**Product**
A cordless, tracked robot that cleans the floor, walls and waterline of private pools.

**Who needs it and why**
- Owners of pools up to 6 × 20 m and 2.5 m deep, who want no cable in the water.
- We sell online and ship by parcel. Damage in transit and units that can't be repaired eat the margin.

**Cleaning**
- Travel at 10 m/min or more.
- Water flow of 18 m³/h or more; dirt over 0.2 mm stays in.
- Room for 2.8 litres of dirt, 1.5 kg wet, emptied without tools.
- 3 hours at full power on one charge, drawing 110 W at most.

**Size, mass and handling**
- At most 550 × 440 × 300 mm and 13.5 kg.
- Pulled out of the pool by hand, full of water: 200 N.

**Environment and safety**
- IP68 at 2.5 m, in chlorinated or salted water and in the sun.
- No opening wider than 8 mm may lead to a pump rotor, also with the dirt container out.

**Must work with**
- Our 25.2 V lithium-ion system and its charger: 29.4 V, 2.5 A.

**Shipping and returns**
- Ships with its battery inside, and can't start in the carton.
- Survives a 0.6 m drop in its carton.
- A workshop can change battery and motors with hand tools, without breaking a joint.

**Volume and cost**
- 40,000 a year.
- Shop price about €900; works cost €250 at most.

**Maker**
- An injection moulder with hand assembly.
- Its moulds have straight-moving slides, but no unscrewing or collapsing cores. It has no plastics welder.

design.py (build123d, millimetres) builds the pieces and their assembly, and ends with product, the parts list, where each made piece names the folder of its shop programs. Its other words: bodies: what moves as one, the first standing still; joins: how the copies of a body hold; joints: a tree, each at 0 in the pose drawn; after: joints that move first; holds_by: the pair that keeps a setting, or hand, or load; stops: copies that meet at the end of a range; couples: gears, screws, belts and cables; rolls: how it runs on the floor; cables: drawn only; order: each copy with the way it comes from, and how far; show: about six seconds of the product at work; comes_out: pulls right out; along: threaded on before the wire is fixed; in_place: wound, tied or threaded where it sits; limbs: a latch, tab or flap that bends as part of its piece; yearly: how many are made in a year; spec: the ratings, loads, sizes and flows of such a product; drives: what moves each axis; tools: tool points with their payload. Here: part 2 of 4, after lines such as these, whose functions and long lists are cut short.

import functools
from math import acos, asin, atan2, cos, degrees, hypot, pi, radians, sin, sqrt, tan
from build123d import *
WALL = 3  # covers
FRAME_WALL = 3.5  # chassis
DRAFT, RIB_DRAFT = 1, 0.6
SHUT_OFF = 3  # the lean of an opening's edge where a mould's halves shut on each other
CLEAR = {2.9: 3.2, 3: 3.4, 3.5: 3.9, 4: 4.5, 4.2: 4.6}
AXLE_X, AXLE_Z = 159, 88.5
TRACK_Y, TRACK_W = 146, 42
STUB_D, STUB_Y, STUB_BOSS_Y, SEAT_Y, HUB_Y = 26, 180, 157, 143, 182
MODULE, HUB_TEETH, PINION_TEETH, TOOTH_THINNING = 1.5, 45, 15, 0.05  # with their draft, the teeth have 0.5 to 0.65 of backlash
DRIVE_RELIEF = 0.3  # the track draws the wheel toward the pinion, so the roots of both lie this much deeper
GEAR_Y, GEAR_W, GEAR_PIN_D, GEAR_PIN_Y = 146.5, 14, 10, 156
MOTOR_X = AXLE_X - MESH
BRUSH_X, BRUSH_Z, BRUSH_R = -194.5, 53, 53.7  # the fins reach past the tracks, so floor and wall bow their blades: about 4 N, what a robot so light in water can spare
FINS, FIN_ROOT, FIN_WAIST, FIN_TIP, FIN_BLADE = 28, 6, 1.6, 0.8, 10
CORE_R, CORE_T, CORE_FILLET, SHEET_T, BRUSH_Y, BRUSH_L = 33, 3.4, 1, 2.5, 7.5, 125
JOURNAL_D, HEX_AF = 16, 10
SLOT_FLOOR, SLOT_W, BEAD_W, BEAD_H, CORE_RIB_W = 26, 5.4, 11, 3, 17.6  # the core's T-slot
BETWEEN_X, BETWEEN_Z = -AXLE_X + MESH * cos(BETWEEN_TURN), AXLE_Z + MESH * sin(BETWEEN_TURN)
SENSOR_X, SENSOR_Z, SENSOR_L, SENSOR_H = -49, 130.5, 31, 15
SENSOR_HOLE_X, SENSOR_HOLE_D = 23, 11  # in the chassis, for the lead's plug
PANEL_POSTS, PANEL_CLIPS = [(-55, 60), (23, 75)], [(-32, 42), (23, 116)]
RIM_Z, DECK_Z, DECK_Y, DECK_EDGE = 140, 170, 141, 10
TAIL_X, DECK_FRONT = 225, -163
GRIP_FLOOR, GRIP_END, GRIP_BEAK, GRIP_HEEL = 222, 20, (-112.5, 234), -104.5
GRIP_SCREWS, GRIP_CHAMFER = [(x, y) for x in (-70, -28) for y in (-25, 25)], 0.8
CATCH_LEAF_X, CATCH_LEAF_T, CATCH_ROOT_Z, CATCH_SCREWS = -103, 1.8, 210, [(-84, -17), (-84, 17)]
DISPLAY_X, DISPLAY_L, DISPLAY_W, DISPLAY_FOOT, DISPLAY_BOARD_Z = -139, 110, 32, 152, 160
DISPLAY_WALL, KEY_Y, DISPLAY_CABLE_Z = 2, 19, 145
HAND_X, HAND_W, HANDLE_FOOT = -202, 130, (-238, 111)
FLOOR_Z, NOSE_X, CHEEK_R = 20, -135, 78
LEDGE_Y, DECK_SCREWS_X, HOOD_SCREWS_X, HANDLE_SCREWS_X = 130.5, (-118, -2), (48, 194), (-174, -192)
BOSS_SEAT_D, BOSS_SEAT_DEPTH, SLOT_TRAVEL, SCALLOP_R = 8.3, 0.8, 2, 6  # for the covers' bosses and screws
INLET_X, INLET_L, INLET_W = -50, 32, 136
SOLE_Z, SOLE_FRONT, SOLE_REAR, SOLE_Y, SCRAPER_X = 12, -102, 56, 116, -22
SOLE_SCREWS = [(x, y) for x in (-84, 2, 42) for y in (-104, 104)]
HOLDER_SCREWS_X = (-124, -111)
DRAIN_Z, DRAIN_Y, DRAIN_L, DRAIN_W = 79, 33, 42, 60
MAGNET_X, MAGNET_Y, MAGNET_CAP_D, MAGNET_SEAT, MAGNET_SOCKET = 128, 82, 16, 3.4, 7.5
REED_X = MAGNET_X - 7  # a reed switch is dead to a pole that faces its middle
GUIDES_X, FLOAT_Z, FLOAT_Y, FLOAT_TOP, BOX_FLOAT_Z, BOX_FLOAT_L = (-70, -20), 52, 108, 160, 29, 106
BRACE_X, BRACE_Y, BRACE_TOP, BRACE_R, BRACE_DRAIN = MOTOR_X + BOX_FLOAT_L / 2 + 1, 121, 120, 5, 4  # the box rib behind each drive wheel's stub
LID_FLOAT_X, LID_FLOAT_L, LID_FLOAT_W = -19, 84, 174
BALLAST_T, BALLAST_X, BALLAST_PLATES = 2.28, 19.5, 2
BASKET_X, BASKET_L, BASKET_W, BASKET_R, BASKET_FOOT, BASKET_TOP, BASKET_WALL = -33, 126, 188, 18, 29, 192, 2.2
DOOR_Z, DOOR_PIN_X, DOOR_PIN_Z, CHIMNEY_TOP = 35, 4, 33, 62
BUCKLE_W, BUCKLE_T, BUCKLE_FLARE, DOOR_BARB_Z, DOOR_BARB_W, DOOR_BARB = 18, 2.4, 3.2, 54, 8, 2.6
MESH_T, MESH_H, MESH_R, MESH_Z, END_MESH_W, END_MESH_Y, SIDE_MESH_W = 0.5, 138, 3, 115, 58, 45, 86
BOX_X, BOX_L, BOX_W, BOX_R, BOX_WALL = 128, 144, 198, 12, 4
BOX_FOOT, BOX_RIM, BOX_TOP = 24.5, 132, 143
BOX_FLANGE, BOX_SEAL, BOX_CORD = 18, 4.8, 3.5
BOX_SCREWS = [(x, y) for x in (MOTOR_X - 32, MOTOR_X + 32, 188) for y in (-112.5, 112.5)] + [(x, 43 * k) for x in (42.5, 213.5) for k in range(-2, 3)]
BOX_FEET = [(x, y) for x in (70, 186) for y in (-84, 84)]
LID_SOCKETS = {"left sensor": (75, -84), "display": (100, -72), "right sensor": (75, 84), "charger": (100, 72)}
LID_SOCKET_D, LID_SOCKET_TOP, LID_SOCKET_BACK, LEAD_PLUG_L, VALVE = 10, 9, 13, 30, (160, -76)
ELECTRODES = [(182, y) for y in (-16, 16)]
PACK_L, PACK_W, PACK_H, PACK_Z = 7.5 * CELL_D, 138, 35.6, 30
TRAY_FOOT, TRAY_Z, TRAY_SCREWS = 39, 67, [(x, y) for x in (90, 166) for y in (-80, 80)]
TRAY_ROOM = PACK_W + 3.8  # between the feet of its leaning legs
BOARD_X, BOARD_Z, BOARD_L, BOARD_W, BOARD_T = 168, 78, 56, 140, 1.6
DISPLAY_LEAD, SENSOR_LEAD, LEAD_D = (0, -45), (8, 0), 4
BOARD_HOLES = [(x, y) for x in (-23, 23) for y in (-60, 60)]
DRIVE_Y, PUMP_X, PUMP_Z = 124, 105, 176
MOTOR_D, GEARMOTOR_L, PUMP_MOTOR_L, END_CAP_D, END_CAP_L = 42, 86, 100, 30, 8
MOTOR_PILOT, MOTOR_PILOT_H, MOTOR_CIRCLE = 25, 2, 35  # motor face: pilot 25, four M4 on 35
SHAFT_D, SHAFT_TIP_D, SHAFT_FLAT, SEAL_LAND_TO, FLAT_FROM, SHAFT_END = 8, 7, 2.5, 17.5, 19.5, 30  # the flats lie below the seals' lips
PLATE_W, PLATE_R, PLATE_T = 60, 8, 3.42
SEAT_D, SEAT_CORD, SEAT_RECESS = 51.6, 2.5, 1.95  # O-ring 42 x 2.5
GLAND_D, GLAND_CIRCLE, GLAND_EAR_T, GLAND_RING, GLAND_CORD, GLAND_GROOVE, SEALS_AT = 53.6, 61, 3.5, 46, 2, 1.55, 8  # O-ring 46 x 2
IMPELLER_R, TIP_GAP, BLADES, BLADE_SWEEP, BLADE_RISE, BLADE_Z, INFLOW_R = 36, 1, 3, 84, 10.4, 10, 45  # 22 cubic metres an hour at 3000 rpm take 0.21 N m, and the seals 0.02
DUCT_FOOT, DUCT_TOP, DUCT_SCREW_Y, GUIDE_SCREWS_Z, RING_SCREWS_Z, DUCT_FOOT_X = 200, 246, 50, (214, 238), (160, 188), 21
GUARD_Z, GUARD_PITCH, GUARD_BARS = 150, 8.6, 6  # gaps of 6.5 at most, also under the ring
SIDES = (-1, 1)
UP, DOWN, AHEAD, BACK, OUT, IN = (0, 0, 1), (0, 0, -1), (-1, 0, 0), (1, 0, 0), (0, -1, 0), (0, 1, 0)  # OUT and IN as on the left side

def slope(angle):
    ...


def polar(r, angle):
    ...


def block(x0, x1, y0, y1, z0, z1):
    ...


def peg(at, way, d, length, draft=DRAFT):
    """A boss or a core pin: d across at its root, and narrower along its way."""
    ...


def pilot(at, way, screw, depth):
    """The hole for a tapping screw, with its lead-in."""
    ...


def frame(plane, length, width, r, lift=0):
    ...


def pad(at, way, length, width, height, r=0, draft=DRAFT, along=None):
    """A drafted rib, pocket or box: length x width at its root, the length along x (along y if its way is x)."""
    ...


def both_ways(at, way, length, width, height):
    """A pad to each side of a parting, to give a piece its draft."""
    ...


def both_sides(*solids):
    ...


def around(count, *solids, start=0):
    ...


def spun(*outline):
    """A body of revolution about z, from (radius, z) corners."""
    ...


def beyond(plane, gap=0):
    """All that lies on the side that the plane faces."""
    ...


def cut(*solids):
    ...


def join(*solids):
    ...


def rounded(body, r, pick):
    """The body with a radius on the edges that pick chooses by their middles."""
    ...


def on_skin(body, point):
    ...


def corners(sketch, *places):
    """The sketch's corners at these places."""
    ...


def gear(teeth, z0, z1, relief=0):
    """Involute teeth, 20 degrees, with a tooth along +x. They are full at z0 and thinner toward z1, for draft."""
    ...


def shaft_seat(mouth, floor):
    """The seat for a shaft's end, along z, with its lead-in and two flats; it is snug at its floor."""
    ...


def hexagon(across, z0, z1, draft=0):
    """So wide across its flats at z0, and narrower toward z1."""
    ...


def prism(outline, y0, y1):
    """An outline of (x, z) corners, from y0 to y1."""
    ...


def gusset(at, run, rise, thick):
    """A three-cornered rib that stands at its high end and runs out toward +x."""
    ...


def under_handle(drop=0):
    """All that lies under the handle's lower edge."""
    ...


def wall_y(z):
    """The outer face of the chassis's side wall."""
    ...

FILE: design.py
def make_pinion():
    seat = DRIVE_Y + SHAFT_END
    with BuildPart() as pinion:
        join(gear(PINION_TEETH, GEAR_Y, GEAR_Y + GEAR_W, DRIVE_RELIEF), peg((0, 0, GEAR_Y), DOWN, 14.5, 2.5))
        cut(shaft_seat(GEAR_Y - 2.5, seat), *around(2, pad((6.2 - DRIVE_RELIEF, 0, GEAR_Y + GEAR_W), DOWN, 2.4, 4, GEAR_W - 2, 0.9, RIB_DRAFT)))  # cored behind the flats
        cut(peg((0, 0, seat), UP, CLEAR[3], 5, 0), peg((0, 0, seat + WALL), UP, 12, 6, -DRAFT))
    return pinion.part


def make_between_gear():
    with BuildPart() as wheel:
        join(gear(PINION_TEETH, GEAR_Y, GEAR_Y + GEAR_W), peg((0, 0, GEAR_Y), DOWN, 15.5, GEAR_Y - SEAT_Y - 0.2))
        cut(peg((0, 0, SEAT_Y), UP, GEAR_PIN_D + 0.25, 20, RIB_DRAFT), peg((0, 0, GEAR_PIN_Y - 0.3), UP, 13, 6, -DRAFT))
    return wheel.part


PLUG_Y = BRUSH_Y + BRUSH_L + 2  # the outer plug's face
SOCKET_DEPTH = 8


def make_brush_gear():
    """Its shank is the brush's outer journal, and ends in a hexagon."""
    shoulder, end = PLUG_Y - SOCKET_DEPTH + 0.3, PLUG_Y - 2 * SOCKET_DEPTH
    with BuildPart() as wheel:
        join(gear(PINION_TEETH, GEAR_Y + GEAR_W, GEAR_Y), peg((0, 0, GEAR_Y), DOWN, JOURNAL_D, GEAR_Y - shoulder, RIB_DRAFT), hexagon(HEX_AF, shoulder, end, RIB_DRAFT))
        cut(peg((0, 0, shoulder + 2.2), UP, 10.6, 35, -2), peg((0, 0, end), UP, CLEAR[3.5], 12, -RIB_DRAFT))
    return wheel.part


def make_brush_bush():
    with BuildPart() as bush:
        join(peg((0, 0, SEAT_Y), UP, 26, TRACK_Y + 0.2 - SEAT_Y, -DRAFT), peg((0, 0, SEAT_Y), DOWN, 21.7, SEAT_Y - PLUG_Y - 0.4, RIB_DRAFT))
        join(pad((11.6, 0, SEAT_Y), DOWN, 2.6, 3.7, 2.3))  # lug
        cut(peg((0, 0, TRACK_Y + 0.2), DOWN, JOURNAL_D + 0.25, 14, RIB_DRAFT))
    return bush.part


def make_brush_core():
    """A tube with a T-slot along it that locks the sheet's edges, drafted from its middle."""
    half = BRUSH_L / 2
    with BuildPart() as core:
        for way in (UP, DOWN):
            join(peg((0, 0, 0), way, 2 * CORE_R, half))
            rib = pad((SLOT_FLOOR + 3, 0, 0), way, 12.4, CORE_RIB_W, half + 1, draft=RIB_DRAFT)
            room = peg((0, 0, way[2]), way, 2 * (CORE_R - CORE_T), half, -RIB_DRAFT).cut(rib)
            room = rounded(room, CORE_FILLET, lambda p: 2 < abs(p.Z) < half and p.X > SLOT_FLOOR)
            cut(rounded(room, 0.8 * CORE_FILLET, lambda p: abs(p.Z) < 1.1))
            cut(peg((0, 0, way[2] * (half - 0.4)), way, 2 * (CORE_R - CORE_T + half * slope(RIB_DRAFT)) - 0.1, 0.4, -45).cut(rib))  # lead-in
            bead = pad((SLOT_FLOOR + BEAD_H / 2, 0, 0), way, BEAD_H, BEAD_W, half, 0.6, -RIB_DRAFT)
            cut(pad((CORE_R - 1, 0, 0), way, 8, SLOT_W, half, draft=-RIB_DRAFT), bead)
        cut(peg((0, 0, -2), UP, 40, 4, 0))
    return core.part


def make_brush_sheet():
    bore, back = CORE_R - 0.5, CORE_R - 0.5 + SHEET_T
    with BuildPart() as sheet:
        with BuildSketch():
            Circle(back)
            Circle(bore, mode=Mode.SUBTRACT)
            with PolarLocations(0, FINS, start_angle=180 / FINS):
                flank = [(back - 0.5, FIN_ROOT / 2), (BRUSH_R - FIN_BLADE, FIN_WAIST / 2), (BRUSH_R, FIN_TIP / 2)]
                Polygon(*((r, -t) for r, t in flank), *flank[::-1], align=None)
            with Locations((SLOT_FLOOR + 0.3, 0)):
                Rectangle(bore + 1 - SLOT_FLOOR, SLOT_W + 0.5, align=(Align.MIN, Align.CENTER))
                Rectangle(BEAD_H - 0.4, BEAD_W - 0.4, align=(Align.MIN, Align.CENTER))
                Rectangle(20, 1.4, mode=Mode.SUBTRACT)
        extrude(amount=BRUSH_L / 2, both=True)
    return sheet.part


def make_brush_plug():
    """Its face is at z = 0. The round socket runs on the holder's pin, or takes the gear's shank, with the hexagon below."""
    skirt_r = CORE_R - CORE_T + (BRUSH_L / 2 - 1) * slope(RIB_DRAFT)
    with BuildPart() as plug:
        with BuildSketch(Plane.XZ) as section:
            Polygon((0, 0), (0, -30), (3.6, -30), (3.8, -2 * SOCKET_DEPTH - 2.3), (7.8, -2 * SOCKET_DEPTH - 2.3), (8, -SOCKET_DEPTH - 2.3), (10.5, -SOCKET_DEPTH - 2.3), (10.8, -WALL), (skirt_r - 2.2, -WALL),
                    (skirt_r - 1.9, -14.5), (skirt_r - 0.7, -14.5), (skirt_r + 0.04 - 11.5 * slope(RIB_DRAFT), -13.5), (skirt_r + 0.04, -2), (CORE_R + 2, -2), (CORE_R + 2, 0), align=None)
            fillet(corners(section, (skirt_r - 2.2, -WALL), (10.8, -WALL), (8, -SOCKET_DEPTH - 2.3), (3.8, -2 * SOCKET_DEPTH - 2.3)), 1.2)
        revolve(axis=Axis.Z)
        join(*around(5, pad((19.6, 0, -WALL), DOWN, 19, 1.6, 7), start=36))
        cut(pad((SLOT_FLOOR + 3.4, 0, -2), DOWN, 12.6, CORE_RIB_W - 1.1, 14, draft=-RIB_DRAFT))  # keyed on the core's rib
        on_skirt = lambda p: abs(hypot(p.X, p.Y) - skirt_r) < 0.2
        fillet([e for e in plug.edges() if on_skirt(e @ 0.5) and -10 < (e @ 0.5).Z < -5 and abs((e @ 0.5).Y) > 1], CORE_FILLET + 0.1)  # clears the rib's radii
        fillet([e for e in plug.edges() if on_skirt(e @ 0.5) and abs((e @ 0.5).Z + 2) < 0.01], 0.5)
        cut(*around(5, peg((17.5, 0, 0), DOWN, 7, WALL, 0)))  # the core floods and drains through these
        cut(peg((0, 0, 0), DOWN, JOURNAL_D, SOCKET_DEPTH, RIB_DRAFT), peg((0, 0, 0), DOWN, JOURNAL_D + 1.2, 0.7, 40), hexagon(HEX_AF + 0.15, -SOCKET_DEPTH, -2 * SOCKET_DEPTH, RIB_DRAFT))
        cut(pilot((0, 0, -2 * SOCKET_DEPTH), DOWN, 3.5, 14))
    return plug.part


def make_brush_holder():
    """Carries the inner ends of both brush halves; its foot, a channel, lies under the chassis."""
    axis, half, foot = (BRUSH_X, 0, BRUSH_Z), BRUSH_Y - 2.4, FLOOR_Z - 3
    arm = [(BRUSH_X, BRUSH_Z + 9), (BRUSH_X - 4, BRUSH_Z - 9), (NOSE_X - 12, foot), (NOSE_X - 0.3, foot), (NOSE_X - 0.9, BRUSH_Z)]
    channel_x = NOSE_X + 9
    with BuildPart() as holder:
        for way in (OUT, IN):
            with BuildSketch(Plane.XZ) as outline:
                Polygon(*arm, align=None)
            extrude(amount=half - 1, dir=way, taper=DRAFT)
            with BuildSketch(Plane.XZ.offset(-way[1] * (half - 1))):
                add(offset(outline.sketch_local, -2.6, kind=Kind.INTERSECTION, mode=Mode.PRIVATE))
            extrude(amount=half - 2.5, dir=(0, -way[1], 0), mode=Mode.SUBTRACT)
            join(peg(axis, way, 19.5, half), peg((BRUSH_X, way[1] * half, BRUSH_Z), way, JOURNAL_D - 0.25, SOCKET_DEPTH - 0.3, RIB_DRAFT))
            join(pad((channel_x, 0, (SOLE_Z + FLOOR_Z) / 2), way, 44, FLOOR_Z - SOLE_Z, 9, draft=RIB_DRAFT))
        cut(pad((channel_x, 0, foot), DOWN, 39, 11.4, foot - SOLE_Z, draft=-DRAFT))
        cut(*(peg(axis, way, 11.4, 15, -DRAFT) for way in (OUT, IN)), *(peg((x, 0, foot - 1), UP, CLEAR[4.2], 5, 0) for x in HOLDER_SCREWS_X))
    return holder.part


# ---------------------------------------------------------------- chassis and what hangs under it


def between_walls(inset=0):
    """All that lies between the planes of the side walls."""
    return Solid.extrude(Face(Wire.make_polygon([(-300, s * (wall_y(z) - inset), z) for s, z in ((-1, 0), (1, 0), (1, 200), (-1, 200))])), (600, 0, 0))


def wall_x(z):
    """The outer face of the chassis's tail."""
    return TAIL_X - (RIM_Z - z) * slope(DRAFT)


@functools.cache
def tub(inset=0):
    """The chassis's tub without its cheeks, or the room that lies so far inside it. Its front overhangs the brush."""
    top = RIM_Z + 30
    with BuildPart() as body:
        with BuildSketch(Plane.XZ) as side:
            Polygon((DECK_FRONT - 0.3, top), (DECK_FRONT + 0.5, 126), (NOSE_X - 1.4, 100), (NOSE_X, FLOOR_Z), (207, FLOOR_Z), (wall_x(48), 48), (wall_x(top), top), align=None)
            fillet([v for v in side.vertices() if v.Y < top - 1], 12)
            if inset:
                offset(amount=-inset, kind=Kind.INTERSECTION)
        extrude(amount=DECK_Y + 5, both=True)
        add(between_walls(inset), mode=Mode.INTERSECT)
        fillet([e for e in body.edges() if abs(e.center().Y) > 100 and e.center().Z < top - 10], 7 - inset)
    return body.part.solid()


def scallop(x, more=0):
    """A recess in the left wall, under a ledge: the driver reaches the cover's screw through it. With more, the wall round it. Its corners have half the wall inside, and one wall more outside."""
    top, foot, mouth = RIM_Z - FRAME_WALL + more, FLOOR_Z - 5, SCALLOP_R + 9

    def outline(z):
        lean, wall = (top - z) * slope(DRAFT), wall_y(z) - more + 0.05
        half = [(SCALLOP_R + more + lean, LEDGE_Y - SCALLOP_R - more - lean), (SCALLOP_R + 0.6 + more + lean, wall), (mouth, wall), (mouth, wall + 5)]
        return Wire.make_polygon([(x + s * u, -y, z) for s in SIDES for u, y in half[::s]])

    body = Solid.make_loft([outline(foot), outline(top + 1)], True)
    upright = lambda p: abs(p.Z - (foot + top + 1) / 2) < 1 and abs(p.X - x) < mouth - 0.5
    body = rounded(body, FRAME_WALL / 2 + more, lambda p: upright(p) and p.Y > -LEDGE_Y)
    body = rounded(body, 1.5 * FRAME_WALL - more, lambda p: upright(p) and p.Y < -LEDGE_Y)
    if more:
        return body
    body = body.cut(beyond(Plane((x, -LEDGE_Y, top + 0.07), z_dir=(0, slope(0.7), 1))))
    return rounded(body, 1, lambda p: p.Z > top - 0.1 and abs(p.X - x) < 1 and p.Y > -LEDGE_Y)


def brace():
    """A box rib from the left wall to the rear recess. It holds the drive wheel's stub against the track's pull, beside the gland's slot."""
    x, foot = HOOD_SCREWS_X[-1], FLOOR_Z + FRAME_WALL - 1
    at, length, width = ((BRACE_X + x) / 2, -DECK_Y, foot), x - BRACE_X, 2 * (DECK_Y - BRACE_Y)
    room = pad(at, UP, length - 2 * FRAME_WALL, width - 2 * FRAME_WALL, BRACE_TOP - foot, BRACE_R - FRAME_WALL, -RIB_DRAFT)
    return pad(at, UP, length, width, BRACE_TOP - foot, BRACE_R, RIB_DRAFT).cut(room, scallop(x, FRAME_WALL / 2)).intersect(tub(FRAME_WALL / 2)).solid()


def flap_plugs(length, width):
    """Where a flap's plugs stand, about the flap's middle: in a row along its front edge."""
    count = round(width / 28)
    return [(5.5 - length / 2, (k - (count - 1) / 2) * (width - 16) / (count - 1)) for k in range(count)]


DRAINS = [Plane((wall_x(DRAIN_Z), s * DRAIN_Y, DRAIN_Z), x_dir=(-slope(DRAFT), 0, -1), z_dir=(-1, 0, slope(DRAFT))) for s in SIDES]


def drain_holes():
    """In the tail, which hangs lowest when the robot is lifted by its handle; with the holes for the flaps' plugs."""
    slots = [pad((4, 17 * k, -1), UP, DRAIN_L - 18, 13, FRAME_WALL + 2, 3, draft=2) for k in (-1, 0, 1)]
    plugs = [peg((x, y, -1), UP, 3.9, FRAME_WALL + 2, 2) for x, y in flap_plugs(DRAIN_L, DRAIN_W)]
    return [plane * hole for plane in DRAINS for hole in slots + plugs]


def wall_holes():
    """What passes through the left wall: the brush's bush, the panel's clips and the sensor's cable."""
    at = lambda x, z: (x, -SEAT_Y, z)
    clips = [pad(at(x, z - (1.55 if z > AXLE_Z else -1.55)), IN, 12.8, 3.8, 9) for x, z in PANEL_CLIPS]
    return [peg(at(BRUSH_X, BRUSH_Z), IN, 22, 9, RIB_DRAFT), peg(at(SENSOR_HOLE_X, SENSOR_Z), IN, SENSOR_HOLE_D + 0.2, 7), *clips]


def side_features():
    """What the left slide forms on the chassis: the solids to add, and those to take away."""
    more, less = [], wall_holes()
    on_wall = lambda x, z, y=None: (x, -(y or wall_y(z) - 1), z)
    post = lambda x, z, d, y, draft=RIB_DRAFT: peg(on_wall(x, z, y), IN, d, y - wall_y(z) + 1.5, -draft)  # d across at its end, y from the middle
    hollow = lambda x, z, d, y, floor=None: peg(on_wall(x, z, y), IN, d, y - (floor or wall_y(z) - 0.5), RIB_DRAFT)
    for x in (-AXLE_X, AXLE_X):
        stub = post(x, AXLE_Z, STUB_D - 2 * (STUB_Y - SEAT_Y) * slope(RIB_DRAFT), STUB_Y).cut(hollow(x, AXLE_Z, 20.5, STUB_Y), pad(on_wall(x, AXLE_Z, STUB_Y), IN, 3.3, 30, 3.8))
        seat = post(x, AXLE_Z, 39, SEAT_Y).cut(hollow(x, AXLE_Z, 34, SEAT_Y), pad(on_wall(x, AXLE_Z, SEAT_Y), IN, 5, 44, 2.2))
        more += [stub, *seat.solids(), post(x, AXLE_Z, 8.6, STUB_BOSS_Y)]
        less.append(pilot(on_wall(x, AXLE_Z, STUB_BOSS_Y), IN, 4.2, 17))
    pin_d = GEAR_PIN_D - 2 * (GEAR_PIN_Y - SEAT_Y) * slope(RIB_DRAFT)
    more += [post(BETWEEN_X, BETWEEN_Z, pin_d, GEAR_PIN_Y), post(BETWEEN_X, BETWEEN_Z, 13, SEAT_Y), post(BRUSH_X, BRUSH_Z, 27, SEAT_Y)]
    less += [pilot(on_wall(BETWEEN_X, BETWEEN_Z, GEAR_PIN_Y), IN, 4.2, 17), pad(on_wall(BRUSH_X + 12, BRUSH_Z, SEAT_Y), IN, 5, 4, 2.6)]
    for x, z in PANEL_POSTS:
        more.append(post(x, z, 17.6, DECK_Y + 7))
        less.append(hollow(x, z, 13.4, DECK_Y + 7, DECK_Y))
    less += [peg(on_wall(MOTOR_X, AXLE_Z, DECK_Y + 1), IN, 23, 6, 0), pad((MOTOR_X, -DECK_Y, AXLE_Z), UP, 23, 10, 55, draft=-RIB_DRAFT)]  # slot for the drive's gland
    return more, less


def under_ledges():
    """All that lies under the ledges for the handle."""
    return prism([(HAND_X, RIM_Z - FRAME_WALL + 0.5), (DECK_FRONT + 5, RIM_Z - FRAME_WALL), (DECK_FRONT + 5, 100), (HAND_X, 100)], -160, 160)


def cover_seats(xs):
    """The seats for one cover's four bosses, with their screws' holes. The first is round and locates the cover; the others are slots that point at it, and take up the mouldings' shrinkage."""
    places, seats = [Vector(x, s * LEDGE_Y, RIM_Z) for x in xs for s in SIDES], []
    for d, depth in ((BOSS_SEAT_D, BOSS_SEAT_DEPTH), (CLEAR[4.2], FRAME_WALL + 0.5)):
        with BuildSketch(mode=Mode.PRIVATE) as slot:
            SlotCenterToCenter(SLOT_TRAVEL, d)
        seats += [peg(places[0], DOWN, d, depth, 0), *(Plane(p, x_dir=p - places[0], z_dir=DOWN) * Solid.extrude(slot.sketch.face(), (0, 0, depth)) for p in places[1:])]
    return seats


def make_chassis():
    floor, ledge = FLOOR_Z + FRAME_WALL, RIM_Z - FRAME_WALL
    with BuildPart() as chassis:
        # Cheeks beside the brush, with ledges for the handle
        with BuildSketch(Plane.XZ):
            with Locations((-AXLE_X, AXLE_Z)):
                Circle(CHEEK_R)
            Polygon((-260, FLOOR_Z + 8), (NOSE_X + 9, FLOOR_Z + 8), (NOSE_X + 9, 200), (-260, 200), align=None, mode=Mode.INTERSECT)
        extrude(amount=DECK_Y + 5, both=True)
        add(between_walls(), mode=Mode.INTERSECT)
        add(under_handle(0).fuse(block(-260, -100, -150, 150, 0, 70)), mode=Mode.INTERSECT)
        ledges = both_sides(pad((HAND_X + 22, LEDGE_Y + 6, ledge), UP, 42, 28, 10).cut(under_ledges()))
        mouth = lambda x, inset: Wire.make_polygon([(x, s * (wall_y(z) - inset), z) for s, z in ((-1, 0), (1, 0), (1, 150), (-1, 150))])
        cut(Solid.make_loft([mouth(-120, FRAME_WALL + 0.9), mouth(-250, FRAME_WALL - 0.6)], True).cut(*ledges))
        # The tub
        xs = DECK_SCREWS_X + HOOD_SCREWS_X
        join(tub().cut(block(-300, 300, -200, 200, RIM_Z, 200)))
        cut(tub(FRAME_WALL).cut(*both_sides(*(scallop(x, FRAME_WALL) for x in xs))))
        cut(*both_sides(*(scallop(x) for x in xs)))
        fillet([e for e in chassis.edges() if e.length > 30 and abs(e.center().Z - ledge) < 0.5 and e.center().X < DECK_FRONT and abs(e.center().Y) > LEDGE_Y], 1.5)  # under the handle's ledges
        for places, r in ((xs[::3], 0.6), (xs[1:3], 1.2)):  # the recesses' feet; nose and tail crowd the outer ones
            fillet([e for e in chassis.edges() if any((e.center() - (x, s * (LEDGE_Y - SCALLOP_R - FRAME_WALL), floor)).length < 3 for x in places for s in SIDES)], r)
        # Floor: inlet chimney, bosses, guides for the basket, which also carry the floats
        bosses = [peg((x, y, floor - 1), UP, 8.6, 10.5) for x, y in SOLE_SCREWS + [(x, 0) for x in HOLDER_SCREWS_X]]
        guide = [(BASKET_W / 2 + 0.8, floor - 1), (BASKET_W / 2 + 1.2, FLOAT_Z), (BASKET_W / 2 + 7, FLOAT_Z + 18), (FLOAT_Y - 1, FLOAT_Z + 18), (FLOAT_Y - 0.3, FLOAT_Z), (wall_y(FLOAT_Z) - 1, FLOAT_Z), (wall_y(floor) - 3, floor - 1)]
        thin = lambda z: 1.4 - (z - floor) * slope(RIB_DRAFT)
        guides = [Solid.make_loft([Wire.make_polygon([(x + s * thin(z), y, z) for y, z in guide]) for s in SIDES], True) for x in GUIDES_X]
        front, rear = BASKET_X - BASKET_L / 2 - 0.8, BASKET_X + BASKET_L / 2 + 0.8
        for outline in ([(front, floor - 1), (front - 0.4, 45), (front - 6, 62), (NOSE_X + 1, 62), (NOSE_X + 3, floor - 1)], [(rear, floor - 1), (rear + 0.4, 45), (rear + 6, 62), (rear + 9, 62), (rear + 18, floor - 1)]):
            guides.append(Solid.make_loft([Wire.make_polygon([(x, 45 + s * thin(z), z) for x, z in outline]) for s in SIDES], True))
        chimney = pad((INLET_X, 0, floor - 1), UP, INLET_L + 5, INLET_W + 5, DOOR_Z + 4 - floor, 7.5)
        socket = peg((MAGNET_X, MAGNET_Y, FLOOR_Z + 1), DOWN, MAGNET_CAP_D + 5, 7)
        more, less = side_features()
        join(chimney)
        fillet([e for e in chassis.edges() if abs(e.center().Z - floor) < 0.01 and on_skin(chimney, e @ 0.5)], 1.2)
        join(*both_sides(*guides))
        fillet([e for e in chassis.edges(Select.NEW) if e.length > 4], 1.2)
        join(*both_sides(brace()))
        fillet([e for e in chassis.edges(Select.NEW) if e.length > 4], 0.5)
        join(*bosses, *both_sides(*more), socket)
        cut(*both_sides(peg((BRACE_X + FRAME_WALL + BRACE_DRAIN, -BRACE_Y - FRAME_WALL - BRACE_DRAIN, floor), DOWN, BRACE_DRAIN, FRAME_WALL, -DRAFT)))  # the box ribs' drains
        cut(*both_sides(*less), *drain_holes(), pad((INLET_X, 0, FLOOR_Z), UP, INLET_L, INLET_W, 25, 5), peg((MAGNET_X, MAGNET_Y, FLOOR_Z - 6), UP, MAGNET_CAP_D, MAGNET_SOCKET, RIB_DRAFT),
            *(pilot((x, y, FLOOR_Z), UP, 4.2, 11.3) for x, y in SOLE_SCREWS + [(x, 0) for x in HOLDER_SCREWS_X]), *(peg((x, y, FLOOR_Z), UP, CLEAR[4.2], FRAME_WALL, 0) for x, y in BOX_FEET))
        cut(*(seat for cover in (DECK_SCREWS_X, HOOD_SCREWS_X, HANDLE_SCREWS_X) for seat in cover_seats(cover)))
    return chassis.part


def make_bottom_cover():
    """Shapes the inlet's mouth, and clamps the scraper and the ballast to the chassis."""
    middle, length, height = (SOLE_FRONT + SOLE_REAR) / 2, SOLE_REAR - SOLE_FRONT, FLOOR_Z - SOLE_Z
    with BuildPart() as cover:
        join(pad((middle, 0, FLOOR_Z), DOWN, length, 2 * SOLE_Y, height, 14, draft=12))
        fillet(cover.faces().sort_by(Axis.Z)[0].edges(), 3)
        cut(pad((middle, 0, FLOOR_Z), DOWN, length - 2 * WALL, 2 * (SOLE_Y - WALL), height - WALL, 14 - WALL, draft=12))
        join(pad((INLET_X, 0, FLOOR_Z), DOWN, INLET_L + 2 * WALL, INLET_W + 2 * WALL, height, 7.5, draft=-25))
        join(*(peg((x, y, FLOOR_Z), DOWN, 13.6, height - 1, -DRAFT) for x, y in SOLE_SCREWS), pad((SOLE_REAR - 1, 0, FLOOR_Z), DOWN, 2, 8, 2.2))  # bosses, and a land for the gate
        join(pad((SCRAPER_X, 0, FLOOR_Z - 1.7), DOWN, 6.2, 2 * SOLE_Y - 24, height - 2.7, draft=-DRAFT))
        join(*(pad((x, 0, FLOOR_Z - BALLAST_PLATES * BALLAST_T), DOWN, 1.8, 180, 2, draft=-DRAFT) for x in (BALLAST_X - 20, BALLAST_X, BALLAST_X + 20)))
        cut(pad((INLET_X, 0, FLOOR_Z), DOWN, INLET_L, INLET_W, height, 5, draft=-25), pad((SCRAPER_X, 0, FLOOR_Z), DOWN, 2.2, 2 * SOLE_Y - 29.6, height, draft=-DRAFT))
        cut(*(peg((x, y, FLOOR_Z - WALL), DOWN, 9.4, height, -DRAFT) for x, y in SOLE_SCREWS), *(peg((x, y, FLOOR_Z), DOWN, CLEAR[4.2], height, 0) for x, y in SOLE_SCREWS))
    return cover.part


def make_scraper():
    with BuildPart() as scraper:
        with BuildSketch(Plane.XZ):
            Polygon((-3.2, 0), (-3.2, -2), (-1, -2), (-1, -9), (-0.5, 1 - FLOOR_Z), (0.5, 1 - FLOOR_Z), (1, -9), (1, -2), (3.2, -2), (3.2, 0), align=None)
        extrude(amount=SOLE_Y - 15, both=True)
    return scraper.part


BALLAST_OUTLINE = [(x, s * y, 3) for s in SIDES for x, y in [(-31, 96.5), (-10, 96.5), (-10, 109), (15, 109), (15, 96.5), (31, 96.5)][::-s]]  # its tabs lie between the cover's bosses


def make_ballast():
    with BuildPart() as plate:
        with BuildSketch() as outline:
            Polygon(*(corner[:2] for corner in BALLAST_OUTLINE), align=None)
            fillet(outline.vertices(), BALLAST_OUTLINE[0][2])
        extrude(amount=BALLAST_T)
    return plate.part


def flap_plug(grip):
    return spun((0, 0), (1.8, 0), (1.8, grip), (2.5, grip), (2.5, grip + 0.5), (1.2, grip + 1.7), (0, grip + 1.7))


def make_flap(length, width, grip):
    """A sheet below z = 0, whose plugs are pulled up through a wall."""
    with BuildPart() as flap:
        with BuildSketch():
            RectangleRounded(length, width, 4)
        extrude(amount=-1.5)
        join(*(Pos(x, y) * flap_plug(grip) for x, y in flap_plugs(length, width)))
    return flap.part


def make_drain_flap():
    return make_flap(DRAIN_L, DRAIN_W, FRAME_WALL)


INLET_FLAP_L, INLET_FLAP_W = INLET_L + 8, INLET_W + 6


def make_inlet_flap():
    """Its ribs bridge the inlet, so that the water in a lifted basket can't push it through; it hinges between them and the plugs."""
    ribs, pitch, span, height = 14, 10, 29, 5
    with BuildPart() as flap:
        add(make_flap(INLET_FLAP_L, INLET_FLAP_W, BASKET_WALL))
        join(*(pad((INLET_FLAP_L / 2 - 0.5 - span / 2, pitch * (k - (ribs - 1) / 2), -1.5), DOWN, span, 2.2, height, 0.8, 2) for k in range(ribs)))
    return flap.part

def make_magnet_cap():
    """Pushed into the chassis's blind socket from below, it opens the reed switch and so turns the whole robot off."""
    top = MAGNET_SOCKET - 0.3
    with BuildPart() as cap:
        join(spun((0, -2.5), (12, -2.5), (12.5, -2), (12.5, 0), (MAGNET_CAP_D / 2 + 0.15, 0), (MAGNET_CAP_D / 2 + 0.07, top - 1), (7.2, top), (4.6, top),
                  (4.6, MAGNET_SEAT + 3), (4.85, MAGNET_SEAT + 3), (4.85, MAGNET_SEAT), (0, MAGNET_SEAT)))  # a lip keeps the magnet in
        cut(peg((0, 0, -2.5), UP, 11, MAGNET_SEAT))
    return cap.part


def cable_groove():
    return pad((0, DISPLAY_CABLE_Z - (FLOAT_Z + FLOAT_TOP) / 2, 0), UP, DECK_SCREWS_X[1] - DECK_SCREWS_X[0], LEAD_D + 0.8, LEAD_D + 0.8, draft=SHUT_OFF)


def make_front_float():
    """Lies on the chassis's guide ribs, squeezed between two of its recesses. Its groove carries the display's cable past the basket."""
    length = DECK_SCREWS_X[1] - DECK_SCREWS_X[0] - 21
    with BuildPart() as foam:
        join(pad((0, 0, 0), UP, length, FLOAT_TOP - FLOAT_Z, wall_y(FLOAT_Z) - FRAME_WALL - FLOAT_Y, 8))
        fillet(foam.faces().sort_by(Axis.Z)[-1].edges(), 3)
        cut(cable_groove())
    return foam.part


def flange_room():
    return pad((0, BOX_RIM - 1.3, 0), UP, 2 * BOX_FLOAT_L, 21.4, BOX_FLANGE - BOX_WALL + 0.3, draft=SHUT_OFF)


def make_box_float():
    """Grips the box's flange, and leaves the water a way round the motor's plate; z = 0 lies on the box's side."""
    thick = wall_y(BOX_FLOAT_Z) - FRAME_WALL - BOX_W / 2 - BOX_WALL
    with BuildPart() as foam:
        join(pad((0, (BOX_FLOAT_Z + FLOAT_TOP) / 2, 0), UP, BOX_FLOAT_L, FLOAT_TOP - BOX_FLOAT_Z, thick, 8))
        fillet(foam.faces().sort_by(Axis.Z)[-1].edges(), 3)
        cut(flange_room(), pad((0, AXLE_Z, 0), UP, PLATE_W + 8, PLATE_W + 8, thick, PLATE_R + 4))
    return foam.part


# ---------------------------------------------------------------- basket


def basket_body(inset=0):
    foot = Face(frame(Plane((BASKET_X, 0, BASKET_FOOT)), BASKET_L - 2 * inset, BASKET_W - 2 * inset, BASKET_R - inset))
    body = Solid.extrude_taper(foot, (0, 0, BASKET_TOP - BASKET_FOOT - inset), DRAFT)
    return body.fillet(4 - inset, body.faces().sort_by(Axis.Z)[-1].edges())


def make_lid_float():
    """Lies on the basket's roof, round two of its posts, and the lid presses on it. So high up, it turns the sinking robot upright, and leaves it 6 N in the water."""
    height = GRIP_FLOOR - WALL + 0.3 - BASKET_TOP
    with BuildPart() as foam:
        join(pad((LID_FLOAT_X, 0, BASKET_TOP), UP, LID_FLOAT_L, LID_FLOAT_W, height, 14))
        fillet(foam.faces().sort_by(Axis.Z)[-1].edges(), 3)
        cut(*(peg((x, y, BASKET_TOP), UP, 15.8, height) for x, y in GRIP_SCREWS[2:]))
    return foam.part


def mesh_places():
    """Each panel's plane, on the basket's inner face and looking out, with its width."""
    lean, places = (MESH_Z - BASKET_FOOT) * slope(DRAFT) + BASKET_WALL, []
    for s in SIDES:
        out = s * cos(radians(DRAFT))
        places += [(Plane((BASKET_X + s * (BASKET_L / 2 - lean), y, MESH_Z), x_dir=IN, z_dir=(out, 0, sin(radians(DRAFT)))), END_MESH_W) for y in (-END_MESH_Y, END_MESH_Y)]
        places.append((Plane((BASKET_X, s * (BASKET_W / 2 - lean), MESH_Z), x_dir=BACK, z_dir=(0, out, sin(radians(DRAFT)))), SIDE_MESH_W))
    return places


def make_mesh(width):
    """Polyester mesh of 180 micrometres, drawn as a plain sheet."""
    with BuildPart() as mesh:
        with BuildSketch():
            RectangleRounded(width, MESH_H, MESH_R)
        extrude(amount=MESH_T)
    return mesh.part


BASKET_FRONT = BASKET_X - BASKET_L / 2
DOOR_FRONT, BUCKLE_X = BASKET_FRONT + BASKET_WALL + 0.7, BASKET_FRONT - 0.6
BUCKLE_FOOT, BUCKLE_KNEE, BUCKLE_TOP = BASKET_FOOT - 0.2, DOOR_BARB_Z + 5, DOOR_BARB_Z + 14


def make_basket():
    """A frame that is open below, moulded over its six mesh panels. Two ribs lead the catch's load from the front wall to the grip's posts."""
    seat = GRIP_FLOOR - WALL
    with BuildPart() as basket:
        add(basket_body())
        join(*(peg((x, y, BASKET_TOP - 1), UP, 15.4, seat + 1 - BASKET_TOP) for x, y in GRIP_SCREWS), *(peg((x, y, BASKET_TOP - 1), UP, 7.8, CATCH_ROOT_Z + 1 - BASKET_TOP) for x, y in CATCH_SCREWS))
        join(*(peg((DOOR_PIN_X, s * (BASKET_W / 2 - 1), DOOR_PIN_Z), (0, s, 0), 7, 3) for s in SIDES))
        post, boss = Vector(GRIP_SCREWS[1]), Vector(CATCH_SCREWS[1])
        way, foot = (boss - post).normalized(), BASKET_TOP - 4
        join(*both_sides(pad(post + way * 15.4 + (0, 0, foot), UP, 18.4, 2.4, CATCH_ROOT_Z - foot, draft=RIB_DRAFT, along=way)))
        barb = [(BASKET_FRONT + 1, DOOR_BARB_Z - 7.8), (BASKET_FRONT - DOOR_BARB, DOOR_BARB_Z - 0.8), (BASKET_FRONT - DOOR_BARB, DOOR_BARB_Z), (BASKET_FRONT + 1, DOOR_BARB_Z + 0.05)]
        join(prism(barb, -DOOR_BARB_W / 2, DOOR_BARB_W / 2))
        cut(basket_body(BASKET_WALL), *(peg((x, y, BASKET_TOP - 3), UP, 11, seat - WALL + 3 - BASKET_TOP) for x, y in GRIP_SCREWS))
        panes = []
        for plane, width in mesh_places():
            panes.append(plane * Solid.extrude(Face(frame(Plane.XY, width, MESH_H, MESH_R, -0.2)), (0, 0, MESH_T + 0.2)))
            panes += [plane * pad((0, k * (MESH_H - 4) / 3, 0), UP, width - 8, (MESH_H - 4) / 3 - 4, 4, 3, draft=-3) for k in (-1, 0, 1)]
        cut(*panes)
        cut(peg((DOOR_PIN_X, -BASKET_W, DOOR_PIN_Z), IN, 3.25, 2 * BASKET_W, 0),
            *(peg((x, y, seat), DOWN, CLEAR[4.2], 4, 0) for x, y in GRIP_SCREWS), *(pilot((x, y, CATCH_ROOT_Z), DOWN, 3.5, 16) for x, y in CATCH_SCREWS))
    return basket.part


WIPER_PLUGS = [(s * (BASKET_L / 2 - 9), y) for s in SIDES for y in (-66, -22, 22, 66)] + [(x, s * (BASKET_W / 2 - 9)) for s in SIDES for x in (-28, 0, 24)]


def buckle_window():
    return block(BUCKLE_X - 3, BUCKLE_X, -DOOR_BARB_W / 2 - 0.5, DOOR_BARB_W / 2 + 0.5, DOOR_BARB_Z - 7.5, DOOR_BARB_Z + 0.2)


def make_basket_door():
    """The basket's floor, with the inlet's chimney. Its buckle goes under the basket's rim, which stops the door, and up outside over a barb; a finger pulls it off by its flared end."""
    gap, top, t = BASKET_WALL + 0.7, DOOR_Z + BASKET_WALL, BASKET_WALL
    with BuildPart() as door:
        join(pad((BASKET_X, 0, BASKET_FOOT + 1), UP, BASKET_L - 2 * gap, BASKET_W - 2 * gap, top - BASKET_FOOT - 1, BASKET_R - gap))
        cut(pad((BASKET_X, 0, BASKET_FOOT + 1), UP, BASKET_L - 2 * gap - 3.6, BASKET_W - 2 * gap - 3.6, DOOR_Z - BASKET_FOOT - 1, BASKET_R - gap - 1.8))
        room = (INLET_L + 5.5, INLET_W + 5.5)  # takes the chassis's chimney
        join(pad((INLET_X, 0, DOOR_Z), UP, room[0] + 2 * t, room[1] + 2 * t, CHIMNEY_TOP - DOOR_Z, 7.5 + t))
        cut(pad((INLET_X, 0, DOOR_Z), UP, *room, CHIMNEY_TOP - DOOR_Z - t, 7.5))
        join(*(pad((DOOR_PIN_X, s * (BASKET_W / 2 - gap - 5), DOOR_Z + 1), DOWN, 6.6, 9, DOOR_Z - BASKET_FOOT) for s in SIDES))
        outer, lean, level = BUCKLE_X - BUCKLE_T, (BUCKLE_KNEE - BUCKLE_FOOT) * slope(RIB_DRAFT), BASKET_FOOT + 1
        buckle = [(DOOR_FRONT, level), (DOOR_FRONT, BUCKLE_FOOT), (BUCKLE_X, BUCKLE_FOOT), (BUCKLE_X - lean, BUCKLE_KNEE), (BUCKLE_X - lean - BUCKLE_FLARE, BUCKLE_TOP), (outer - lean - BUCKLE_FLARE, BUCKLE_TOP),
                  (outer - lean, BUCKLE_KNEE), (outer, BUCKLE_FOOT - t + 0.8), (outer + 0.8, BUCKLE_FOOT - t), (DOOR_FRONT + 1.7, BUCKLE_FOOT - t), (DOOR_FRONT + 1.8, level)]
        join(prism(buckle, -BUCKLE_W, BUCKLE_W).intersect(both_ways((BUCKLE_X, 0, level), UP, 30, BUCKLE_W, 45)).solid().cut(buckle_window()))
        stop = pad((DOOR_PIN_X - 8, BASKET_W / 2 - 3.8, BASKET_FOOT - 0.3), DOWN, 8, 6.6, 3.6)  # meets the basket's rim when the door hangs straight down
        join(*both_sides(stop, pad((DOOR_PIN_X - 8, BASKET_W / 2 - 5.3, DOOR_Z + 1), DOWN, 8.26, 3.86, DOOR_Z + 1.3 - BASKET_FOOT)))
        cut(pad((INLET_X + 3.5, 0, CHIMNEY_TOP - t), UP, INLET_L - 4, INLET_W - 2, t, 4), *(peg((INLET_X + x, y, CHIMNEY_TOP), DOWN, 3.6, t, 0) for x, y in flap_plugs(INLET_FLAP_L, INLET_FLAP_W)),
            *(peg((DOOR_PIN_X, s * (BASKET_W / 2 + 2), DOOR_PIN_Z), (0, -s, 0), 2.92, 12.3, 0) for s in SIDES), *(peg((BASKET_X + x, y, top), DOWN, 3.6, t, 0) for x, y in WIPER_PLUGS))
    return door.part


def make_door_wiper():
    """A lip on the door that lies against the basket's wall, so that no sand gets round the mesh."""
    length, width, r, band = BASKET_L - 4.2, BASKET_W - 4.2, BASKET_R - 2.1, 11.4
    with BuildPart() as wiper:
        with BuildSketch():
            RectangleRounded(length, width, r)
            RectangleRounded(length - 2 * band, width - 2 * band, r - band, mode=Mode.SUBTRACT)
        extrude(amount=-1.5)
        join(*(Pos(x, y) * flap_plug(BASKET_WALL) for x, y in WIPER_PLUGS))
    return wiper.part


# ---------------------------------------------------------------- sealed box, glands and pump

GLAND_EARS = [polar(GLAND_CIRCLE / 2, 45 + 90 * k) for k in range(4)]
MOTOR_HOLES = [polar(MOTOR_CIRCLE / 2, 90 * k) for k in range(4)]
PLATE_HOLES = [(MOTOR_PILOT + 0.2, [(0, 0)]), (CLEAR[3.5], GLAND_EARS), (4.3, MOTOR_HOLES)]
MOTOR_PLANES = [Plane((MOTOR_X, s * DRIVE_Y, AXLE_Z), x_dir=(-s, 0, 0), z_dir=(0, s, 0)) for s in SIDES] + [Plane((PUMP_X, 0, PUMP_Z))]
DRIVE_SEAT_L = DRIVE_Y - BOX_W / 2 - 1


def motor_seat(plane, length, holes):
    """A tube that a motor slides into, with a recess for its O-ring and four bosses for its plate. The solids to add, and those to take away."""
    tie = pad(((SEAT_D + GLAND_CIRCLE) / 4 - 1, 0, 0), DOWN, 4, 4, length, draft=-RIB_DRAFT)
    more = [peg((0, 0, 0), DOWN, SEAT_D, length, -RIB_DRAFT), *around(4, tie, start=45), *(peg((x, y, 0), DOWN, 7.4, length, -RIB_DRAFT) for x, y in GLAND_EARS)]
    less = [peg((0, 0, 0), DOWN, MOTOR_D + 2.5 * SEAT_CORD, SEAT_RECESS), *(pilot((x, y, 0), DOWN, 3.5, holes) for x, y in GLAND_EARS)]
    return [plane * s for s in more], [plane * s for s in less]


def drive_bore(plane):
    """It narrows inward, and centres the gearmotor at the box's wall."""
    return plane * peg((0, 0, 0), DOWN, MOTOR_D + 0.85, DRIVE_SEAT_L + 3, RIB_DRAFT)


def box_level(z, way, height, more, draft=DRAFT):
    """The box's outline, grown by more, as a body from z."""
    return pad((BOX_X, 0, z), way, BOX_L + 2 * more, BOX_W + 2 * more, height, BOX_R + more, draft)


def make_box():
    floor, flange = BOX_FOOT + BOX_WALL, BOX_RIM - 3
    seats = [motor_seat(p, DRIVE_SEAT_L, DRIVE_SEAT_L - 4) for p in MOTOR_PLANES[:2]]
    with BuildPart() as box:
        join(box_level(BOX_RIM, DOWN, BOX_RIM - BOX_FOOT, BOX_WALL))
        fillet(box.faces().sort_by(Axis.Z)[0].edges(), 1.5 * BOX_WALL)
        join(box_level(BOX_RIM, DOWN, 3, BOX_FLANGE), box_level(flange, DOWN, 3.4, BOX_FLANGE - 0.5, draft=77))
        fillet([e for e in box.edges() if flange - 4 < e.center().Z < flange - 2.5], BOX_WALL / 2)
        join(*(peg((x, y, flange + 1), DOWN, 7.6, 9.4) for x, y in BOX_SCREWS), *(peg((x, y, floor), DOWN, 12, floor - FLOOR_Z - FRAME_WALL) for x, y in BOX_FEET))
        join(*(s for more, _ in seats for s in more))
        cut(rounded(box_level(BOX_RIM, DOWN, BOX_RIM - floor, 0), BOX_WALL / 2, lambda p: p.Z < floor + 1), *map(drive_bore, MOTOR_PLANES[:2]))
        join(*(peg((x, y, floor - 1), UP, 8.8, 9.5) for x, y in BOX_FEET), *(peg((x, y, floor - 1), UP, 7.6, TRAY_FOOT + 1 - floor) for x, y in TRAY_SCREWS))
        join(*(pad((REED_X, MAGNET_Y + s * 3.45, floor - 1), UP, 16, 1.8, 5) for s in SIDES))  # cradle for the reed switch
        join(*(pad((BOX_X + s * (PACK_L / 2 + 2.1), y, floor - 1), UP, 4, 2.6, 33, draft=RIB_DRAFT) for s in SIDES for y in (-40, 40)))  # and for the battery, with 0.6 of play at its largest
        groove = box_level(BOX_RIM, DOWN, 0.78 * BOX_CORD, BOX_SEAL + 2.3).cut(box_level(BOX_RIM, DOWN, 4, BOX_SEAL - 2.3, -DRAFT))
        cut(groove, *(s for _, less in seats for s in less), *(pilot((x, y, BOX_RIM), DOWN, 3.5, 10.3) for x, y in BOX_SCREWS),
            *(pilot((x, y, FLOOR_Z + FRAME_WALL), UP, 4.2, 11.5) for x, y in BOX_FEET), *(pilot((x, y, TRAY_FOOT), DOWN, 3.5, 11.3) for x, y in TRAY_SCREWS))
    return box.part


def make_box_lid():
    """The pump's motor hangs in its tube."""
    flange_top, under, holes = BOX_RIM + BOX_WALL, BOX_TOP - BOX_WALL, 12
    more, less = motor_seat(MOTOR_PLANES[2], PUMP_Z - under, holes)
    feet = [(PUMP_X + DUCT_FOOT_X, s * DUCT_SCREW_Y) for s in SIDES]
    with BuildPart() as lid:
        join(box_level(BOX_RIM, UP, BOX_TOP - BOX_RIM, BOX_WALL - 2.3))
        fillet(lid.faces().sort_by(Axis.Z)[-1].edges(), 4)
        join(box_level(BOX_RIM, UP, BOX_WALL, BOX_FLANGE), *more, *(peg((x, y, BOX_TOP - 1), UP, 7.8, 11) for x, y in feet))
        join(box_level(BOX_RIM + 1, DOWN, 4, -0.3).cut(box_level(BOX_RIM + 1, DOWN, 4, -2.3, -DRAFT)))  # lip
        join(*(pad((x, s * (BOX_W / 2 + 7.4), flange_top - 1), UP, 2.2, 14, 6) for x in (95, MOTOR_X, 133, 167) for s in SIDES))
        cut(box_level(BOX_RIM, UP, under - BOX_RIM, -2.3), peg((PUMP_X, 0, PUMP_Z), DOWN, MOTOR_D + 0.3, PUMP_Z - BOX_RIM, -RIB_DRAFT))
        rear, front = BOX_X + BOX_L / 2 - 1, BOX_X - BOX_L / 2 + 1
        ribs = [(front, s * y) for s in SIDES for y in (SEAT_D / 2, 55)] + [(PUMP_X + SEAT_D / 2 - 2, 0)]  # keep the impeller in its ring at 2.5 m depth
        join(*(pad(((x + rear) / 2, y, under + 1), DOWN, rear - x, 2.6, 16, draft=RIB_DRAFT) for x, y in ribs))
        cut(*less, *(peg((x, y, BOX_RIM), UP, CLEAR[3.5], 5, 0) for x, y in BOX_SCREWS), *(pilot((x, y, BOX_TOP + 10), DOWN, 3.5, 11.3) for x, y in feet),
            *(peg((x, y, under), UP, LID_SOCKET_D + 0.2, BOX_WALL, 0) for x, y in LID_SOCKETS.values()), peg((*VALVE, under), UP, 12.2, BOX_WALL, 0),
            *(peg((PUMP_X + x, y, under), UP, 4, PUMP_Z - holes - WALL - under, RIB_DRAFT) for x, y in GLAND_EARS), *(peg((x, y, under), UP, 4.15, BOX_WALL, 0) for x, y in ELECTRODES),
            *(peg((x, y, BOX_TOP), DOWN, 7.6, 1.15, 0) for x, y in ELECTRODES))
    return lid.part


def make_motor_plate():
    """Carries a motor's face, on thermal paste. Its rim stands in the water, and takes the motor's heat there."""
    with BuildPart() as plate:
        with BuildSketch():
            RectangleRounded(PLATE_W, PLATE_W, PLATE_R)
            for d, places in PLATE_HOLES:
                with Locations(*places):
                    Circle(d / 2, mode=Mode.SUBTRACT)
        extrude(amount=PLATE_T)
    return plate.part


def make_gland():
    """Covers the motor's screws, and holds two shaft seals 8 x 16 x 5 with grease between them; pinion or impeller keep the seals in.
    Its spigot shares the plate's hole with the motor's pilot, which centres the seals on the shaft."""
    seat, floor, roof, face, nose = PLATE_T, PLATE_T + GLAND_GROOVE, PLATE_T + 3.4, PLATE_T + 5.5, SEALS_AT + 10.5
    spigot, toe, groove, web = MOTOR_PILOT / 2 + 0.02, MOTOR_PILOT_H + 0.15, GLAND_RING / 2, SEALS_AT - 1.8
    with BuildPart() as gland:
        with BuildSketch(Plane.XZ) as section:
            Polygon((10.4, toe), (spigot - 0.3, toe), (spigot, toe + 0.3), (spigot, seat), (13.2, seat), (13.3, roof), (21.8, roof), (21.9, seat), (groove - 0.05, seat), (groove, floor),
                    (groove + 1.3 * GLAND_CORD, floor), (groove + 1.3 * GLAND_CORD + 0.05, seat), (GLAND_D / 2, seat), (GLAND_D / 2 - 0.1, face), (11.1, face), (10.9, nose),
                    (8.4, nose), (8.04, nose - 0.5), (8, SEALS_AT + 7.5), (8, SEALS_AT), (5.2, SEALS_AT), (5.2, web), (10.3, web), align=None)
            fillet(corners(section, (13.3, roof), (21.8, roof), (11.1, face), (10.3, web)), 1)
        revolve(axis=Axis.Z)
        with BuildSketch(Plane.XY.offset(seat)):
            with PolarLocations(GLAND_CIRCLE / 2 - 3, 4, start_angle=45):
                SlotCenterToCenter(6, 8.4)
            Circle(GLAND_D / 2 - 0.6, mode=Mode.SUBTRACT)
        extrude(amount=GLAND_EAR_T, taper=DRAFT)
        cut(*(peg((x, y, seat), UP, CLEAR[3.5], GLAND_EAR_T, 0) for x, y in GLAND_EARS))
    return gland.part


ELECTRODE_L, ELECTRODE_THREAD, ELECTRODE_AF, ELECTRODE_HEAD = 12, 9, 10, 2.2


def make_electrode():
    """An M4 stud with a hexagon head, which the water wets."""
    with BuildPart() as electrode:
        with BuildSketch():
            RegularPolygon(ELECTRODE_AF / 2, 6, major_radius=False)
        extrude(amount=ELECTRODE_HEAD)
        join(peg((0, 0, 0), DOWN, 4, ELECTRODE_L, 0))
    return electrode.part


def tray_rooms():
    """The battery's room under the tray, and the gap behind the tray's legs."""
    room, gap = (pad((x, 0, TRAY_FOOT), UP, length, width, TRAY_Z - TRAY_FOOT, draft=SHUT_OFF) for x, length, width in ((BOX_X, 220, TRAY_ROOM), (BOX_X + 64, 38, 200)))
    return rounded(room, 1.2, lambda p: p.Z > TRAY_Z - 0.1 and abs(p.Y) > 1), gap


def make_battery_tray():
    """Clamps the battery under a foam pad, and carries the main board."""
    with BuildPart() as tray:
        join(pad((BOX_X, 0, TRAY_FOOT), UP, PACK_L + 1, TRAY_ROOM + 2 * WALL, TRAY_Z + WALL - TRAY_FOOT, draft=SHUT_OFF), pad((BOX_X, 0, TRAY_FOOT), UP, 89, 174, WALL, 3))
        fillet([e for e in tray.edges() if abs(e.center().Z - TRAY_FOOT - WALL) < 0.01 and e.length > 50 and abs(e.center().Y) < TRAY_ROOM / 2 + WALL + 1], WALL / 2)
        cut(*tray_rooms(), pad((MOTOR_X, 0, 58), UP, 46, 200, 15, draft=-SHUT_OFF))
        join(*(peg((BOARD_X + x, y, TRAY_Z + 1), UP, 6.4, BOARD_Z - TRAY_Z - 1) for x, y in BOARD_HOLES), *(pad((x, 0, TRAY_Z + 1), UP, 1.8, 112, 4.5) for x in (76, BOARD_X)))
        cut(*(pilot((BOARD_X + x, y, BOARD_Z), DOWN, 2.9, 9.3) for x, y in BOARD_HOLES), *(peg((x, y, TRAY_FOOT), UP, CLEAR[3.5], WALL, 0) for x, y in TRAY_SCREWS))
    return tray.part


PAD_T, PAD, PAD_WINDOW = 2, (PACK_L - 10, PACK_W - 10, 6), (50, PACK_W - 50, 3)


def make_battery_pad():
    with BuildPart() as foam:
        with BuildSketch():
            RectangleRounded(*PAD)
            RectangleRounded(*PAD_WINDOW, mode=Mode.SUBTRACT)
        extrude(amount=PAD_T)
    return foam.part


def flight(section, climbing=False):
    """A section, given by its height, swept down along a blade (a left-handed screw) or, climbing, on to the next blade."""
    start, sweep, rise = (BLADE_SWEEP, 360 / BLADES - BLADE_SWEEP, BLADE_RISE) if climbing else (0, BLADE_SWEEP, -BLADE_RISE)
    return Solid.make_loft([Wire.make_polygon([(*polar(r, start + sweep * k / 6), z) for r, z in section(BLADE_Z + rise * (k / 6 - 0.5))]) for k in range(7)])


def make_impeller():
    """z = 0 is the end of its shaft."""
    foot, top = FLAT_FROM + 0.5 - SHAFT_END, BLADE_Z + BLADE_RISE / 2 + 3
    blade = lambda z: ((9.5, z - 1.5), (IMPELLER_R, z - 0.8), (IMPELLER_R, z + 0.8), (9.5, z + 1.5))
    wall = lambda z: ((9.8, foot), (11.05, foot), (11.05 + (z - foot) * slope(RIB_DRAFT), z), (9.8, z))  # under the mould's parting the hub narrows downward
    with BuildPart() as impeller:
        join(peg((0, 0, foot), UP, 22, top - foot, RIB_DRAFT), *around(BLADES, flight(blade), flight(wall), flight(wall, climbing=True)))
        cut(peg((0, 0, WALL), UP, 16.6, top, -DRAFT), peg((0, 0, 0), UP, CLEAR[3], 5, 0), shaft_seat(foot, 0))
        cut(peg((0, 0, foot), UP, 17.4, -foot).cut(peg((0, 0, foot), UP, 12, -foot, -DRAFT)))
    return impeller.part


def duct_half(way, foot, holes):
    """Half of the ring round the impeller, with its bell mouth and two flanges."""
    bore, flare = IMPELLER_R + TIP_GAP, 8
    lip = lambda r: Vector(bore + flare, DUCT_FOOT + flare) - polar(r, 70)
    with BuildPart() as half:
        with BuildSketch(Plane.YZ):
            with BuildLine():
                inner = RadiusArc(lip(flare), (bore, DUCT_FOOT + flare), flare)
                outer = RadiusArc(lip(flare - WALL), (bore + WALL, DUCT_FOOT + flare), flare - WALL)
                Polyline(inner @ 1, (bore, DUCT_TOP + 1), (bore + WALL, DUCT_TOP + 1), outer @ 1)
                Line(inner @ 0, outer @ 0)
            make_face()
        revolve(axis=Axis.Z, revolution_arc=-180 * way)
        with BuildSketch(Plane.YZ):
            flange = Polygon((bore + 1, DUCT_TOP + 1), (bore + 1, DUCT_FOOT + flare), (bore + 3.5, DUCT_FOOT + 2.4), (bore + 5.8, DUCT_FOOT + 1.6), (bore + 6.8, DUCT_FOOT + 1.6), (bore + 6.8, foot),
                             (DUCT_SCREW_Y + 6, foot), (DUCT_SCREW_Y + 6, DUCT_TOP + 1), align=None)
            mirror(flange, Plane.YZ)
        extrude(amount=3, dir=(way, 0, 0))
        fillet([e for e in half.edges().filter_by(Axis.Z) if abs(hypot(e.center().X, e.center().Y) - bore - WALL) < 0.01 and abs(e.center().X) > 1], WALL / 2)
        add(both_ways((0, 0, 0), BACK, 150, 2 * DUCT_TOP, 50), mode=Mode.INTERSECT)
        if holes:
            cut(*(peg((0, s * DUCT_SCREW_Y, z), (way, 0, 0), CLEAR[3.5], 3, 0) for z in holes for s in SIDES))
    return half.part


def make_flow_guide():
    """The front half of the ring: it comes off toward the basket's bay and bares the impeller."""
    return duct_half(-1, DUCT_FOOT + 0.4, GUIDE_SCREWS_Z)


def make_pump_duct():
    """The rear half of the ring, on two legs, with bars between them that keep fingers out."""
    foot, places = BOX_TOP + 10, [(s * DUCT_SCREW_Y, z) for z in GUIDE_SCREWS_Z + RING_SCREWS_Z for s in SIDES]
    with BuildPart() as duct:
        add(duct_half(1, BOX_TOP, ()))
        feet = both_sides(pad((1, DUCT_SCREW_Y, foot + 1.5), BACK, 11, 3, DUCT_FOOT_X + 5, draft=RIB_DRAFT), gusset((0, 0, 0), 44, DUCT_FOOT_X - 7, 2.2).moved(Plane((2, DUCT_SCREW_Y, foot + 1), x_dir=UP, z_dir=BACK).location))
        guard = peg((0, 0, BOX_TOP), UP, 2 * INFLOW_R, DUCT_FOOT - BOX_TOP, 0).cut(peg((0, 0, BOX_TOP), UP, 2 * (INFLOW_R - WALL), DUCT_FOOT - BOX_TOP, 0))
        bars = [guard.intersect(pad((0, 0, GUARD_Z + k * GUARD_PITCH), BACK, 100, 3, INFLOW_R + 1, draft=RIB_DRAFT)).solid() for k in range(GUARD_BARS)]
        join(*feet, *bars, *(peg((1, y, z), BACK, 7.4, 11) for y, z in places))
        cut(*(pilot((0, y, z), BACK, 3.5, 12) for y, z in places), *(peg((DUCT_FOOT_X, s * DUCT_SCREW_Y, foot - 1), UP, CLEAR[3.5], 5, 0) for s in SIDES))
    return duct.part


def make_inflow_cover():
    """A louvred half ring that keeps fingers in the basket's bay from the impeller."""
    r, foot, top = INFLOW_R, BOX_TOP + 0.5, DUCT_FOOT - 0.2
    with BuildPart() as cover:
        with BuildSketch(Plane.XY.offset(foot - 1)):
            Circle(r)
            with Locations((-1.5, 0)):
                Rectangle(3, 2 * DUCT_SCREW_Y + 12)
            Circle(r - WALL, mode=Mode.SUBTRACT)
            Rectangle(2 * r, 3 * r, align=(Align.MIN, Align.CENTER), mode=Mode.SUBTRACT)
        extrude(amount=top - foot + 2)
        add(pad((0, 0, (top + foot) / 2), AHEAD, 150, top - foot, 50, draft=RIB_DRAFT), mode=Mode.INTERSECT)
        slots = [pad((-6, y, foot + 5.8 + 9 * k), AHEAD, w, 5.2, r, draft=-RIB_DRAFT) for k in range(6) for y, w in ((-33, 15), (-11.8, 20), (11.8, 20), (33, 15))]
        lands = [slot.translate((-9, 4 * s, 0)) for slot in slots for s in SIDES if s * slot.center().Y > 30]  # blunt the edge where an outer slot leaves the ring
        cut(*slots, *lands, *(peg((0, s * DUCT_SCREW_Y, z), AHEAD, CLEAR[3.5], 3, 0) for z in RING_SCREWS_Z for s in SIDES))
    return cover.part


# ---------------------------------------------------------------- boards, and the resin behind the small ones


def make_board(length, width, r, holes=()):
    with BuildPart() as board:
        with BuildSketch():
            RectangleRounded(length, width, r)
            for x, y in holes:
                with Locations((x, y)):
                    Circle(CLEAR[2.9] / 2, mode=Mode.SUBTRACT)
        extrude(amount=BOARD_T)
    return board.part


MAIN_BOARD, DISPLAY_BOARD, SENSOR_BOARD = (BOARD_L, BOARD_W, 3), (DISPLAY_W - 4.6, DISPLAY_L - 4.6, 5.7), (SENSOR_L - 3.3, SENSOR_H - 3.3, 1)


def make_main_board():
    return make_board(*MAIN_BOARD, BOARD_HOLES)


def make_display_board():
    return make_board(*DISPLAY_BOARD)


def make_sensor_board():
    return make_board(*SENSOR_BOARD)


def make_resin(length, width, r, depth, cable, d):
    with BuildPart() as resin:
        join(pad((0, 0, 0), UP, length, width, depth, r))
        cut(peg((*cable, 0), UP, d, depth, 0))
    return resin.part
